Hand-over after the customer visit

The customer builds and services wafer mask aligners. They need a plug-in control circuit board for the machine's rack. It reads twelve machine contacts, passes each state to the sequencer and shows it to a technician at the open rack. Contact names differ from machine to machine. Volume is 200 a year, spares included.

**Rack**
- IEC 60297 guides take a single Eurocard, 160 x 100 mm and 1.6 mm thick. The outer 2.5 mm of each long edge must stay free of parts and live copper.
- The neighbouring cards leave 12 mm above the board and 2.5 mm below.
- The socket is DIN 41617, 31-way, and fully wired: twelve inputs, twelve outputs, two alarms, two 5 V and three ground contacts.
- There are no catches. Seating the card can take an 80 N push on its front edge.

**Signals**
- Closed contacts give 24 V, at most 30 V. Long leads leave up to 5 V on an open one. Read 5 V as off and 12 V as on.
- At 24 V, report a closing contact after 2 to 15 ms. Shorter spikes and bounce must not get through.
- Outputs are 5 V TTL, high for closed.
- Contacts 3 to 6 share one alarm line and 7 to 10 the other. Any closed contact pulls its line below 0.5 V. The rack has a 4.7 kilohm pull-up to 5 V on each line, feeding a Schmitt input.
- The 5 V supply is fused at 1 A in the rack, and the card may draw 0.5 A. The 24 V returns to the same ground. The card should survive a reversed 5 V supply.

**Surroundings**
Cabinet air is 20 to 35 °C, with no fan. The machine stands in a clean room, so the card must shed nothing when blown with dry ionised air. Faulty cards are swapped whole and mended at a bench with a hand iron.

**Maker**
A small circuit-board assembly shop. The volume will not pay for moulds or press dies.

**Design reasoning**

**What the slot leaves open**

The rack fixes the outline, the thickness and the plug. My freedom is the circuit, where its parts stand, and how the plug is held. The hard cases are an open contact at 5 V, a closed one at 12 V, and the 80 N push.

Surface-mount parts would save area, but the card cannot shrink and the bench works with a hand iron. I use through-hole parts on two-layer FR4.

**Twelve plain channels**

A microcontroller could read and filter all twelve contacts. One failed chip would then stop every channel, and the bench would have to keep its program. Optocouplers would isolate the inputs, but the 24 V and 5 V share a ground, so isolation gains nothing. Each channel gets a BC547B transistor, followed by one gate of a Schmitt inverter. Six gates to a chip gives two banks of six.

**Threshold and delay**

An 18 kilohm resistor and a 2.2 kilohm bleeder feed the base. Turn-on needs about 0.65 V there: 0.30 mA in the bleeder plus some 0.05 mA of base current, so the input sits near 0.35 x 18 + 0.65 = 6.95 V. With resistor, gain and temperature spread I estimate 6.0 to 8.5 V, between the 5 V and 12 V limits.

A 10 µF capacitor across the bleeder sees 1.96 kilohms, a time constant of 19.6 ms. At 24 V the divider aims for 2.6 V, so the base reaches 0.65 V in 19.6 x ln(2.6/1.95), about 6 ms from 0 V. An open contact that already sits at 5 V holds the base at 0.54 V, and closing it then takes only 19.6 x ln(2.06/1.95), about 1 ms. The base never rises far above 0.7 V, so a 3 V tantalum capacitor is enough. A film type of 10 µF would be far too large.

**Lamps and alarms**

A lamp in the transistor's collector would save the driver chips, but it would still light with a dead inverter. I drive each lamp from the inverter's output through an inverting driver, so the technician sees what the sequencer sees. Through 330 ohms a red lamp takes (5 - 2)/330, about 9 mA.

Four diodes in each bank join collectors to an alarm line. The pull-up supplies 5/4700, about 1 mA. An ordinary silicon diode plus the transistor would leave about 0.7 V. A BAT85 Schottky diode takes about 0.3 V, which with the transistor's 0.1 V should leave about 0.4 V.

**From plug to lamps**

Signals run forward from the plug: input resistors, filters, transistors, inverters at 76.2 mm from the front edge, drivers at 53.8 mm, lamps at 17.5 mm. The lamps form one row at 5 mm pitch.

Right-angle lamps on the front edge would face the technician, but they would stand where the thumbs push. Mine lie behind, with their first lead holes 12.5 mm in. The price is that they shine across the slot and are seen at an angle. Since contact names vary, a 62 x 4.4 mm card strip in front of the lamps takes the writing, which a printed legend could not.

Transistor legs leave the case 1.27 mm apart. With 0.7 mm holes that would leave 0.57 mm between hole edges, too little for pads. I splay the legs to a triangle whose nearest holes are 3.54 mm apart. The cases then top out at 8.8 mm above the board, the highest of the soldered parts.

**Six capacitors in a short row**

At the lamps' 5 mm pitch, a row of six filter capacitors starting at 113 mm would end at 138 mm, among the input resistors. At 3.3 mm pitch it ends at 129.5 mm. Upright bodies 3.2 mm thick would then stand 0.1 mm apart, and a fat dipped one of 4.5 mm would not fit. So neighbours lean 25 degrees across the row, in opposite directions. Bodies leaning the same way are 6.6 mm apart, which leaves 3.4 mm between them. Their leads are formed in a jig first, so that the resin takes no strain.

**Taking the push**

If the soldered tails alone held the plug, the 16 short pins of the lower row, much the stiffer, would take nearly all the push, 80/16 = 5 N each. They lie 1.7 mm above the board, so they would see a bending stress of up to 5 x 1.7/0.098, about 87 N/mm², next to their solder joints at every insertion. I therefore rivet the plug's two ears.

Screws would come apart more easily, but they put a head or a nut of about 2 mm below the board, where only 2.5 mm is free. A rolled rivet end takes 0.5 mm in all. The rivets are 2.5 mm tubes with a 0.3 mm wall, 2.07 mm² in section: 40/2.07 = 19 N/mm² in shear. A 6 mm washer spreads each head over the polycarbonate. The ear bends over 3.4 mm from the bar: 40 x 3.4/24, about 6 N/mm².

**Making 200 a year**

The plug, rivets, washers and electronic parts are catalogue items. The board is drilled, plated, etched, masked and routed from data. Wire links are bent from tinned copper to one 5 mm span, and the label is laser-cut, so nothing needs a mould or die. Holes are 0.2 to 0.3 mm larger than the leads, for solder.

The twelve links sit before and after the driver in every second channel. They can be probed, or cut to find a fault. One output has no track of its own round the inverter chip. A brown wire carries it there, which is simpler than a four-layer board.

**Order of assembly**

1. Place resistors, chips and rectifier, then links, diodes and lamps.
2. Add the capacitors, each alternate set together, then the transistors.
3. Mask the plug, rivet and brown-wire holes, wave solder, crop the leads to 1.2 mm, wash and inspect.
4. Lower the plug, set both rivets, then solder its tails by hand and clean those joints. This keeps its plastic out of the wave and the wash, and riveting first leaves the joints unstrained.
5. Fit the label and the brown wire.
6. Test every channel at 5, 12 and 24 V.

**Check against the brief**

- Eurocard outline and 31-way plug: met.
- Free edges: met. No part comes within 4 mm of a long edge, and live copper starts 2.9 mm in.
- Room: met, 8.8 mm above and 1.2 mm below.
- 80 N push: to be tested. The rivets and ears have ample strength, at 19 N/mm² against a shear yield of some 50 for soft brass and 6 against about 60 for polycarbonate, but 2.5 mm shanks in 2.8 mm holes can slip before they bear, so the soldered tails share the load.
- Off at 5 V, on at 12 V: met by calculation.
- Delay at 24 V: missed where the open contact sits at 5 V, with about 1 ms, so a spike of 1.5 ms gets through there. From 0 V it is about 6 ms.
- Bounce: missed. Switching off takes only about 0.5 ms, so a short break in a closed contact is passed on. Against this and the short delay, each channel must get a fifth resistor, between capacitor and base, before release. The input threshold, the filter's values and the capacitor's voltage rating must be settled anew with it. The model still lacks this resistor and has the filter and capacitor as described above.
- 30 V input: met. The 18 kilohm resistor takes 29.3²/18000 = 0.05 W.
- TTL outputs, high for closed: met.
- Alarm below 0.5 V: not shown. I expect 0.4 V, but the catalogue maxima, 0.32 V for the diode at 1 mA and 0.25 V for the transistor at 10 mA, add up to 0.57 V. Before release, each of the eight channels with an alarm diode needs a transistor with a lower guaranteed saturation voltage or a larger collector resistor, and the worst case must be worked out with it.
- Supply current: met. Twelve channels at 22 mA make 0.26 A; with the chips I estimate 0.4 A at most.
- Reversed supply: to be tested. A rectifier across the supply should blow the rack's fuse.
- 20 to 35 °C without a fan: met by estimate. 2 W from the supply and 0.4 W from the inputs, over 0.032 m² at 10 W/m²K, make about 8 K of rise. Even at half that coefficient, between warm neighbours, the card stays near 50 °C, and standard TTL chips allow 70 °C.
- Lamps readable at the open rack: to be tested, because of the angle.
- Nothing shed: to be tested, above all at the label's cut edges and the hand-soldered joints.
- Bench repair: met, though the plug's rivets must be drilled out.
- 200 a year without moulds or dies: met.

One more weak spot stays open. The chips share four supply capacitors, two of them towards the plug, instead of having one beside each. The 5 V must be measured at every chip with all channels switching; if it dips too far, the board needs a capacitor beside each. I accept two others: there is no fuse on the card, and half the channels have no probe links.

design.py (build123d, millimetres) builds the pieces and their assembly, and ends with product, the parts list, where each made piece names the folder of its shop programs. Its other words: bodies: what moves as one, the first standing still; joins: how the copies of a body hold; order: each copy with the way it comes from, and how far; show: about six seconds of the product at work; set: formed after fitting; part_of: the larger machine; yearly: how many are made in a year; spec: the ratings, loads, sizes and flows of such a product; harnesses: wires and cables with their ends, holds and runs, cut to length.

FILE: design.py
"""Twelve-channel input and indicator card for a mask aligner.

Each channel reads a 24 V machine contact and gives a TTL level; the card itself runs on 5 V.
x runs from the lamp edge to the plug, y across the card. Resistors, chips and
the rectifier are placed by the board machine, at the places named here.
"""
from math import atan2, cos, degrees, radians, sin

from build123d import *


# Board: IEC 60297 Eurocard, whose long edges run in the rack's guides
LENGTH, WIDTH, THICK = 160, 100, 1.6
MIDDLE = WIDTH / 2
TAIL = 1.2  # cropped leads under the board
TOP = TAIL + THICK
GRID = 2.5
BANK = 6  # channels on each half of the card
LEAD_D, LEAD_HOLE, LEAD_BEND = 0.5, 0.8, 0.9
AXIAL_SPAN, AXIAL_Z = 10, 1.1
DIP_PITCH, DIP_ROWS, RESISTOR_SPAN, RECTIFIER_HOLE = 2.54, 7.62, 10.16, 1.1

# Plug: DIN 41617, 31 pins, angled; it mates with the rack's socket
PINS, PIN_STEP, PIN_D, PIN_HOLE = 31, 2.5, 1, 1.3
PIN_OUT, PIN_TIP, PIN_TIP_D, PIN_BEND = 7.6, 0.8, 0.5, 1.5
SHORT_X, SHORT_Z = 153, 1.7
LONG_X, LONG_Z = SHORT_X - PIN_STEP, 5.2
BAR_LENGTH, BAR_DEPTH, BAR_HEIGHT = 78.2, 6, 8.5
RELIEF_LENGTH, RELIEF_DEPTH, RELIEF_HEIGHT = 76.6, 1.5, 3.2
PLUG_LENGTH, EAR_DEPTH, EAR_HEIGHT, EAR_ROUND = 90.6, 7.6, 4, 0.3
RIVET_X, RIVET_PITCH, RIVET_HOLE = 156.4, 85, 2.8
RIVET_D, RIVET_WALL, RIVET_HEAD = 2.5, 0.3, 4
ROLL_D, ROLL_HEIGHT = 3.8, 0.5  # rolled end under the board
WASHER_D, WASHER_BORE, WASHER_THICK = 6, 2.7, 0.5

# Parts
LAMP_D, LAMP_BASE, LAMP_LENS, LAMP_HEIGHT = 2.6, 1.7, 2, 3.1
DIODE_D, DIODE_LENGTH = 1.8, 4.2
CASE_D, CASE_FLAT, CASE_HEIGHT, CASE_LIFT, CASE_PITCH = 4.9, 1.4, 5, 3.8, 1.27  # TO-92
LEG_D, LEG_HOLE, LEG_SPLAY = 0.45, 0.7, 1.55
BEAD_D, BEAD_WIDTH, BEAD_FOOT = 3.2, 4.2, 0.9
BEAD_LIFT, BEAD_BELLY, BEAD_HEIGHT = 1.3, 4.3, 6.5
BEAD_KNEE, BEAD_STEM = 0.2, 2.5  # where a lead is formed, and its length from there into the resin
BEAD_PITCH, BEAD_LEAN, BEAD_ROOM = 3.3, 25, 4.5  # neighbours lean opposite ways, which leaves room for the fattest dipped body
SEAT = 0.1  # room for the solder coat under a part
LINK_D, LINK_HOLE, LINK_SPAN, LINK_Z = 0.6, 0.9, 5, 1
LABEL_X, LABEL_WIDTH, LABEL_LENGTH, LABEL_THICK = 9.2, 4.4, 62, 0.2


def row(x, y, count, dx=0, dy=0):
    return [(x + k * dx, y + k * dy) for k in range(count)]


def both_banks(places):
    """The near bank's places, then their mirror images, in the order of the channels."""
    return places + [(x, WIDTH - y) for x, y in reversed(places)]


# Places on the board: the middle between a part's holes
PACK = 2.6  # axial parts side by side
LAMPS = both_banks(row(17.5, 22.5, BANK, dy=2 * GRID))
LAMP_RESISTORS = both_banks([(28 - k * PACK, 12.5 + step * GRID) for k, step in enumerate((2, 1, 0, 0, 0, 0))])
CHIP_Y = (26, 76)
DRIVERS = [(53.8, y) for y in CHIP_Y]
TRIGGERS = [(76.2, y) for y in CHIP_Y]
LAMP_LINKS = row(40, 22.5, 3, dy=2 * GRID) + [(40, y) for y in (66, 75.5, 83)]
CHIP_LINKS = [(65, y) for y in (20.5, 25.5, 28)] + row(67.5, 71, 3, dy=2 * GRID)
LINKS = LAMP_LINKS + CHIP_LINKS
JUMPER_ENDS = [(62, 88.5), (78, 91.5)]
PULL_UPS = both_banks(row(92.5, 11, BANK, dy=PACK))
DIODES = both_banks(row(92.5, 29.5, 4, dy=PACK))
TRANSISTORS = [place for y in (12.5, 65) for place in row(107.5, y, BANK, dy=2 * GRID)]
BLEEDERS = both_banks(row(120.2, 17, BANK, dy=PACK))
FILTER_BEADS = both_banks(row(113, 8.5, BANK, dx=BEAD_PITCH))  # holes at the bodies' pitch, not fanned out from the grid
BEAD_TURNS = (90, -90) * BANK  # the way each filter bead leans
INPUT_RESISTORS = both_banks([(130 + k * PACK, 12.5 + step * GRID) for k, step in enumerate((4, 3, 2, 1, 1, 0))])
SUPPLY_BEADS = [(87, 7.3), (82.5, 92.5)] + both_banks([(138, 6.5)])
RECTIFIER = (120.2, MIDDLE)
RIVETS = both_banks([(RIVET_X, MIDDLE - RIVET_PITCH / 2)])
PLUG_PINS = [(LONG_X if k % 2 else SHORT_X, MIDDLE + (k - PINS // 2) * PIN_STEP) for k in range(PINS)]


def pair(span):
    return [(-span / 2, 0), (span / 2, 0)]


TRIPOD = [(GRID, 0), (0, -GRID), (-GRID, 0)]  # collector, base, emitter
CASE_Y = LEG_SPLAY - GRID


def make_board():
    # Vias are left to the artwork
    with BuildPart() as board:
        with BuildSketch():
            Rectangle(LENGTH, WIDTH, align=Align.MIN)
            for places, holes, turn in ((LAMPS + DIODES, pair(AXIAL_SPAN), 0), (JUMPER_ENDS, [(0, 0)], 0),
                                        (FILTER_BEADS, pair(GRID), 90), (SUPPLY_BEADS, pair(GRID), 0),
                                        (INPUT_RESISTORS + LAMP_RESISTORS, pair(RESISTOR_SPAN), 90),
                                        (BLEEDERS + PULL_UPS, pair(RESISTOR_SPAN), 0)):
                with Locations([Location(place, turn) for place in places]), Locations(holes):
                    Circle(LEAD_HOLE / 2, mode=Mode.SUBTRACT)
            for places, count in ((TRIGGERS, 14), (DRIVERS, 16)):
                with Locations(places), GridLocations(DIP_ROWS, DIP_PITCH, 2, count // 2):
                    Circle(LEAD_HOLE / 2, mode=Mode.SUBTRACT)
            with Locations(TRANSISTORS), Locations(TRIPOD):
                Circle(LEG_HOLE / 2, mode=Mode.SUBTRACT)
            with Locations(RECTIFIER), Locations(pair(RESISTOR_SPAN)):
                Circle(RECTIFIER_HOLE / 2, mode=Mode.SUBTRACT)
            with Locations(LINKS), Locations(pair(LINK_SPAN)):
                Circle(LINK_HOLE / 2, mode=Mode.SUBTRACT)
            with Locations(PLUG_PINS):
                Circle(PIN_HOLE / 2, mode=Mode.SUBTRACT)
            with Locations(RIVETS):
                Circle(RIVET_HOLE / 2, mode=Mode.SUBTRACT)
        extrude(amount=THICK)
    return board.part


def make_plug_body():
    """The origin is the middle of the mating face's lower edge."""
    corner = (Align.MAX, Align.CENTER, Align.MIN)
    with BuildPart() as body:
        Box(EAR_DEPTH, PLUG_LENGTH, EAR_HEIGHT, align=corner)
        fillet(body.edges().filter_by(Axis.Z), EAR_ROUND)
        Box(EAR_DEPTH, BAR_LENGTH, EAR_HEIGHT, align=corner, mode=Mode.SUBTRACT)
        Box(BAR_DEPTH, BAR_LENGTH, BAR_HEIGHT, align=corner)
        with Locations((RELIEF_DEPTH - BAR_DEPTH, 0)):  # room for the lower row's bends
            Box(RELIEF_DEPTH, RELIEF_LENGTH, RELIEF_HEIGHT, align=corner, mode=Mode.SUBTRACT)
        with Locations([(x - LENGTH, y - MIDDLE) for x, y in RIVETS]):
            Hole(RIVET_HOLE / 2)
        with BuildSketch(Plane.YZ):
            with Locations([(y - MIDDLE, LONG_Z if x == LONG_X else SHORT_Z) for x, y in PLUG_PINS]):
                Circle(PIN_D / 2)
        extrude(amount=-BAR_DEPTH, mode=Mode.SUBTRACT)
    return body.part


def elbow(d, height, reach, bend):
    """A wire that rises through its hole at the origin and turns toward +x."""
    with BuildPart() as wire:
        with BuildLine(Plane.XZ):
            FilletPolyline((0, -TOP), (0, height), (reach, height), radius=bend)
        with BuildSketch(Plane.XY.offset(-TOP)):
            Circle(d / 2)
        sweep()
    return wire.part


def make_plug_pin(x, z):
    shoulder = LENGTH + PIN_OUT - PIN_TIP - x
    with BuildPart() as pin:
        add(elbow(PIN_D, z, shoulder, PIN_BEND))
        with Locations(Plane((shoulder, 0, z), z_dir=(1, 0, 0))):
            Cone(PIN_D / 2, PIN_TIP_D / 2, PIN_TIP, align=(Align.CENTER, Align.CENTER, Align.MIN))
    return pin.part


def make_rivet():
    """DIN 7340 A, as set; the origin is under its head."""
    grip = WASHER_THICK + EAR_HEIGHT + THICK
    with BuildPart() as rivet:
        with Locations((0, 0, -grip / 2)):
            Cylinder(RIVET_D / 2, grip)
        with Locations((0, 0, RIVET_WALL / 2)):
            Cylinder(RIVET_HEAD / 2, RIVET_WALL)
        with Locations((0, 0, -grip - ROLL_HEIGHT / 2)):
            Cylinder(ROLL_D / 2, ROLL_HEIGHT)
        Hole(RIVET_D / 2 - RIVET_WALL)
        rims = rivet.edges().filter_by(GeomType.CIRCLE).group_by(Axis.Z)
        fillet(rims[0] + rims[-1], 0.25)
    return rivet.part


def make_washer():
    with BuildPart() as washer:
        with BuildSketch():
            Circle(WASHER_D / 2)
            Circle(WASHER_BORE / 2, mode=Mode.SUBTRACT)
        extrude(amount=WASHER_THICK)
    return washer.part


def make_lamp():
    with BuildPart() as lamp:
        with BuildSketch(Plane.XZ):
            with BuildLine():
                r, shoulder = LAMP_LENS / 2, LAMP_HEIGHT - LAMP_LENS / 2
                Polyline((0, LAMP_HEIGHT), (0, SEAT), (LAMP_D / 2, SEAT), (LAMP_D / 2, LAMP_BASE), (r, LAMP_BASE), (r, shoulder))
                RadiusArc((0, LAMP_HEIGHT), (r, shoulder), r)
            make_face()
        revolve(axis=Axis.Z)
        fillet(lamp.edges().filter_by(GeomType.CIRCLE).group_by(SortBy.RADIUS)[-1], 0.25)
        with PolarLocations(0, 2):
            add(make_axial_lead(), mode=Mode.SUBTRACT)
    return lamp.part


def make_diode():
    with BuildPart() as diode:
        with Locations((0, 0, AXIAL_Z)):
            Cylinder(DIODE_D / 2, DIODE_LENGTH, rotation=(0, 90, 0))
        fillet(diode.edges().filter_by(GeomType.CIRCLE), 0.5)
        with PolarLocations(0, 2):
            add(make_axial_lead(), mode=Mode.SUBTRACT)
    return diode.part


def make_axial_lead():
    """The origin is under the middle of its lamp or diode."""
    with BuildPart() as lead:
        with Locations((-AXIAL_SPAN / 2, 0)):
            add(elbow(LEAD_D, AXIAL_Z, AXIAL_SPAN / 2 - LEAD_D, LEAD_BEND))
    return lead.part


def make_transistor():
    with BuildPart() as case:
        with BuildSketch(Plane.XY.offset(CASE_LIFT)):
            Circle(CASE_D / 2)
            with Locations((0, CASE_FLAT)):
                Rectangle(CASE_D, CASE_D, align=(Align.CENTER, Align.MIN), mode=Mode.SUBTRACT)
        extrude(amount=CASE_HEIGHT)
        fillet(case.edges().group_by(Axis.Z)[-1], 0.2)
    return case.part


def make_transistor_leg():
    """It leaves the case above the origin and splays toward +x."""
    with BuildPart() as leg:
        with BuildLine(Plane.XZ):
            FilletPolyline((0, CASE_LIFT), (0, CASE_LIFT - 0.6), (LEG_SPLAY, 0.6), (LEG_SPLAY, -TOP), radius=LEAD_BEND)
        with BuildSketch(Plane.XY.offset(CASE_LIFT)):
            Circle(LEG_D / 2)
        sweep()
    return leg.part


def make_bead(lean=0):
    """A dipped capacitor's body, leaning toward +x."""
    with BuildPart() as drop:
        with BuildSketch(Plane.XZ):
            with BuildLine():
                Spline((BEAD_FOOT / 2, BEAD_LIFT), (BEAD_D / 2, BEAD_BELLY), (0, BEAD_HEIGHT), tangents=[(0.4, 0.9), (0, 1), (-1, 0)])
                Polyline((0, BEAD_HEIGHT), (0, BEAD_LIFT), (BEAD_FOOT / 2, BEAD_LIFT))
            make_face()
        revolve(axis=Axis.Z)
        scale(by=(BEAD_WIDTH / BEAD_D, 1, 1))
        with BuildSketch(Plane.XY.offset(BEAD_LIFT)):  # the resin runs down over both leads
            Ellipse((GRID + BEAD_FOOT) / 2, BEAD_FOOT / 2 + SEAT)
        with BuildSketch(Plane.XY.offset(BEAD_BELLY)):
            Ellipse(BEAD_WIDTH / 2 - SEAT, BEAD_D / 2 - SEAT)
        loft()
    with BuildPart() as bead:
        add(drop.part.rotate(Axis((0, 0, BEAD_KNEE), (0, 1, 0)), lean))
        with Locations(pair(GRID)):
            add(make_bead_lead(lean), mode=Mode.SUBTRACT)
    return bead.part


def make_bead_lead(lean=0):
    """Formed in a jig before insertion, so that the resin takes no strain."""
    with BuildPart() as lead:
        with BuildLine(Plane.XZ):
            tip = (BEAD_STEM * sin(radians(lean)), BEAD_KNEE + BEAD_STEM * cos(radians(lean)))
            if lean:
                FilletPolyline((0, -TOP), (0, BEAD_KNEE), tip, radius=LEAD_BEND)
            else:
                Line((0, -TOP), tip)
        with BuildSketch(Plane.XY.offset(-TOP)):
            Circle(LEAD_D / 2)
        sweep()
    return lead.part


def make_link():
    half = LINK_SPAN / 2
    with BuildPart() as link:
        with BuildLine(Plane.XZ):
            FilletPolyline((-half, -TOP), (-half, LINK_Z), (half, LINK_Z), (half, -TOP), radius=LEAD_BEND)
        with BuildSketch(Plane((-half, 0, -TOP))):
            Circle(LINK_D / 2)
        sweep()
    return link.part


def make_label():
    with BuildPart() as label:
        with BuildSketch():
            Rectangle(LABEL_WIDTH, LABEL_LENGTH)
        extrude(amount=LABEL_THICK)
    return label.part


def on_board(places, turns=(0,), z=0):
    return [Location((x, y, TOP + z), turn) for x, y in places for turn in turns]


if __name__ == "__main__":
    short_pin, long_pin = make_plug_pin(SHORT_X, SHORT_Z), make_plug_pin(LONG_X, LONG_Z)
    rivet, washer, link = make_rivet(), make_washer(), make_link()
    bead, bead_lead = make_bead(), make_bead_lead()
    leaning_bead, leaning_lead = make_bead(BEAD_LEAN), make_bead_lead(BEAD_LEAN)
    filters = [Location((x, y, TOP), turn) for (x, y), turn in zip(FILTER_BEADS, BEAD_TURNS)]
    lamp, diode, lead = make_lamp(), make_diode(), make_axial_lead()
    transistor, leg = make_transistor(), make_transistor_leg()
    splays = [Location((root, CASE_Y), degrees(atan2(y - CASE_Y, x - root)))
              for root, (x, y) in zip((CASE_PITCH, 0, -CASE_PITCH), TRIPOD)]
    assembly = Compound(children=[
        Location((0, 0, TAIL)) * make_board(),  # Board-1
        Location((LENGTH, MIDDLE, TOP)) * make_plug_body(),  # Plug body-1
        *[at * short_pin for at in on_board(PLUG_PINS[::2])],  # Short plug pin
        *[at * long_pin for at in on_board(PLUG_PINS[1::2])],  # Long plug pin
        *[at * washer for at in on_board(RIVETS, z=EAR_HEIGHT)],  # Washer
        *[at * rivet for at in on_board(RIVETS, z=EAR_HEIGHT + WASHER_THICK)],  # Rivet
        *[at * lamp for at in on_board(LAMPS)],  # LED
        *[at * lead for at in on_board(LAMPS, (0, 180))],  # LED lead
        *[at * diode for at in on_board(DIODES)],  # Diode
        *[at * lead for at in on_board(DIODES, (0, 180))],  # Diode lead
        *[at * Pos(0, CASE_Y) * transistor for at in on_board(TRANSISTORS)],  # Transistor
        *[at * splay * leg for at in on_board(TRANSISTORS) for splay in splays],  # Transistor leg
        *[at * leaning_bead for at in filters],  # Filter capacitor
        *[at * Pos(*hole) * leaning_lead for at in filters for hole in pair(GRID)],  # Filter capacitor lead
        *[at * bead for at in on_board(SUPPLY_BEADS)],  # Supply capacitor
        *[at * Pos(*hole) * bead_lead for at in on_board(SUPPLY_BEADS) for hole in pair(GRID)],  # Supply capacitor lead
        *[at * link for at in on_board(LINKS)],  # Link
        Location((LABEL_X, MIDDLE, TOP)) * make_label(),  # Label-1
    ])


def copies(name, places, each=1):
    return [f"{name}-{k + 1}" for k in range(len(places) * each)]


def from_above(names):
    return {"put": names, "from": [0, 0, 1], "travel": 15}


PLUG = "DIN 41617 plug, 31 pins, angled solder tails"
LAMP = "LED red, axial leads, 2 V 20 mA"
DIODE = "Schottky diode BAT85, DO-35"
TRANSISTOR = "transistor BC547B, TO-92"
FILTER = "tantalum capacitor 10 uF 3 V, resin-dipped"
SUPPLY = "tantalum capacitor 3.3 uF 16 V, resin-dipped"
BEAD = {"material": "epoxy", "finish": "#256b30 plastic", "grams": 0.2}
pins = copies("Short plug pin", PLUG_PINS[::2]) + copies("Long plug pin", PLUG_PINS[1::2])
lamp_leads, diode_leads = copies("LED lead", LAMPS, 2), copies("Diode lead", DIODES, 2)
legs = copies("Transistor leg", TRANSISTORS, 3)
beads = copies("Filter capacitor", FILTER_BEADS) + copies("Supply capacitor", SUPPLY_BEADS)
bead_leads = copies("Filter capacitor lead", FILTER_BEADS, 2) + copies("Supply capacitor lead", SUPPLY_BEADS, 2)
links = copies("Link", LINKS)

product = {
    "name": "Mask aligner input and indicator card",
    "yearly": 200,
    "part_of": "mask aligner",
    "pieces": {
        "Board": {"folder": "board", "material": "FR4", "finish": "#7f9a7c green mask"},
        "Link": {"folder": "link", "material": "copper", "finish": "tin"},  # the stock is ready-tinned copper wire
        "Label": {"folder": "label", "material": "card", "finish": "#d6cba6 card"},
        "Plug body": {"bought": PLUG, "material": "PC", "finish": "#b9a27e plastic"},
        "Short plug pin": {"bought": PLUG, "material": "brass C260", "finish": "gold"},
        "Long plug pin": {"bought": PLUG, "material": "brass C260", "finish": "gold"},
        "Washer": {"bought": "ISO7089 M2.5"},
        "Rivet": {"bought": "tubular rivet DIN 7340 A 2.5 x 0.3 x 8", "material": "brass C260", "finish": "nickel", "set": True},
        "LED": {"bought": LAMP, "material": "epoxy", "finish": "#9c141e led", "grams": 0.02},
        "LED lead": {"bought": LAMP, "material": "copper", "finish": "tin"},
        "Diode": {"bought": DIODE, "material": "glass", "finish": "#b8503c paint"},
        "Diode lead": {"bought": DIODE, "material": "copper", "finish": "tin"},
        "Transistor": {"bought": TRANSISTOR, "material": "epoxy", "finish": "black plastic", "grams": 0.15},
        "Transistor leg": {"bought": TRANSISTOR, "material": "copper", "finish": "tin"},
        "Filter capacitor": {"bought": FILTER, **BEAD},
        "Filter capacitor lead": {"bought": FILTER, "material": "copper", "finish": "tin"},
        "Supply capacitor": {"bought": SUPPLY, **BEAD},
        "Supply capacitor lead": {"bought": SUPPLY, "material": "copper", "finish": "tin"},
    },
    "bodies": {"card": ["Board-1"]},
    "joins": [*[[name, "Board-1", "solder"] for name in pins + lamp_leads + diode_leads + legs + bead_leads + links],
              *[[name, "Board-1", "stake"] for name in copies("Rivet", RIVETS)],
              ["Label-1", "Board-1", "glue"]],
    "order": [{"put": ["Board-1"]},  # it comes with its resistors, chips and rectifier, which share one solder wave with the rest
              from_above(links),
              from_above(copies("Diode", DIODES) + diode_leads),
              from_above(copies("LED", LAMPS) + lamp_leads),
              from_above(beads[::2] + bead_leads[::4] + bead_leads[1::4]),
              from_above(beads[1::2] + bead_leads[2::4] + bead_leads[3::4]),
              from_above(copies("Transistor", TRANSISTORS) + legs),
              from_above(["Plug body-1"] + pins),  # after the wave and the wash; soldered by hand once riveted
              from_above(copies("Washer", RIVETS)),
              from_above(copies("Rivet", RIVETS)),
              from_above(["Label-1"])],
    "harnesses": [{"name": "Jumper",
                   "ends": {"a": {"board": "Board-1", "ref": "J2", "out": [1, 0.2, 0.5]},
                            "b": {"board": "Board-1", "ref": "J3", "out": [-1, -0.2, 0.5]}},
                   "runs": [{"via": ["a", 15, "b"], "dressed": True}],
                   "wires": [["OUT11_L>OUT11", "a.1", "b.1", "AWG24 brown", 0.01]]}],
    "show": [{"light": False, "seconds": 1}, {"light": True, "seconds": 2}, {"light": False, "seconds": 1}, {"light": True, "seconds": 2}],
    "spec": {"size": [LENGTH + PIN_OUT, WIDTH, TOP + CASE_LIFT + CASE_HEIGHT], "grams": 72,
             "volts": 5, "watts": 2, "range_c": [19, 40], "vacuum": [], "wetted": [], "meets": [],
             "inputs": {"count": 2 * BANK, "volts": 24, "off_up_to_volts": 5, "on_from_volts": 11, "most_volts": 30, "mA": 1.3},
             "outputs": "12 TTL, high when on; 2 wired-OR alarms, under 0.5 V at 4 mA when on",
             "rack": "5 V fused at 1 A; the 24 V returns to the same ground; alarms pulled up by 4k7 into Schmitt inputs",
             "mates": [["Plug body-1", "DIN 41617 plug 31", [LENGTH, MIDDLE, TOP + (SHORT_Z + LONG_Z) / 2], [1, 0, 0]],
                       ["Board-1", "Eurocard 100 x 160"]],
             "loads": [{"on": "Plug body-1", "newtons": 80, "way": [-1, 0, 0]}]},
}
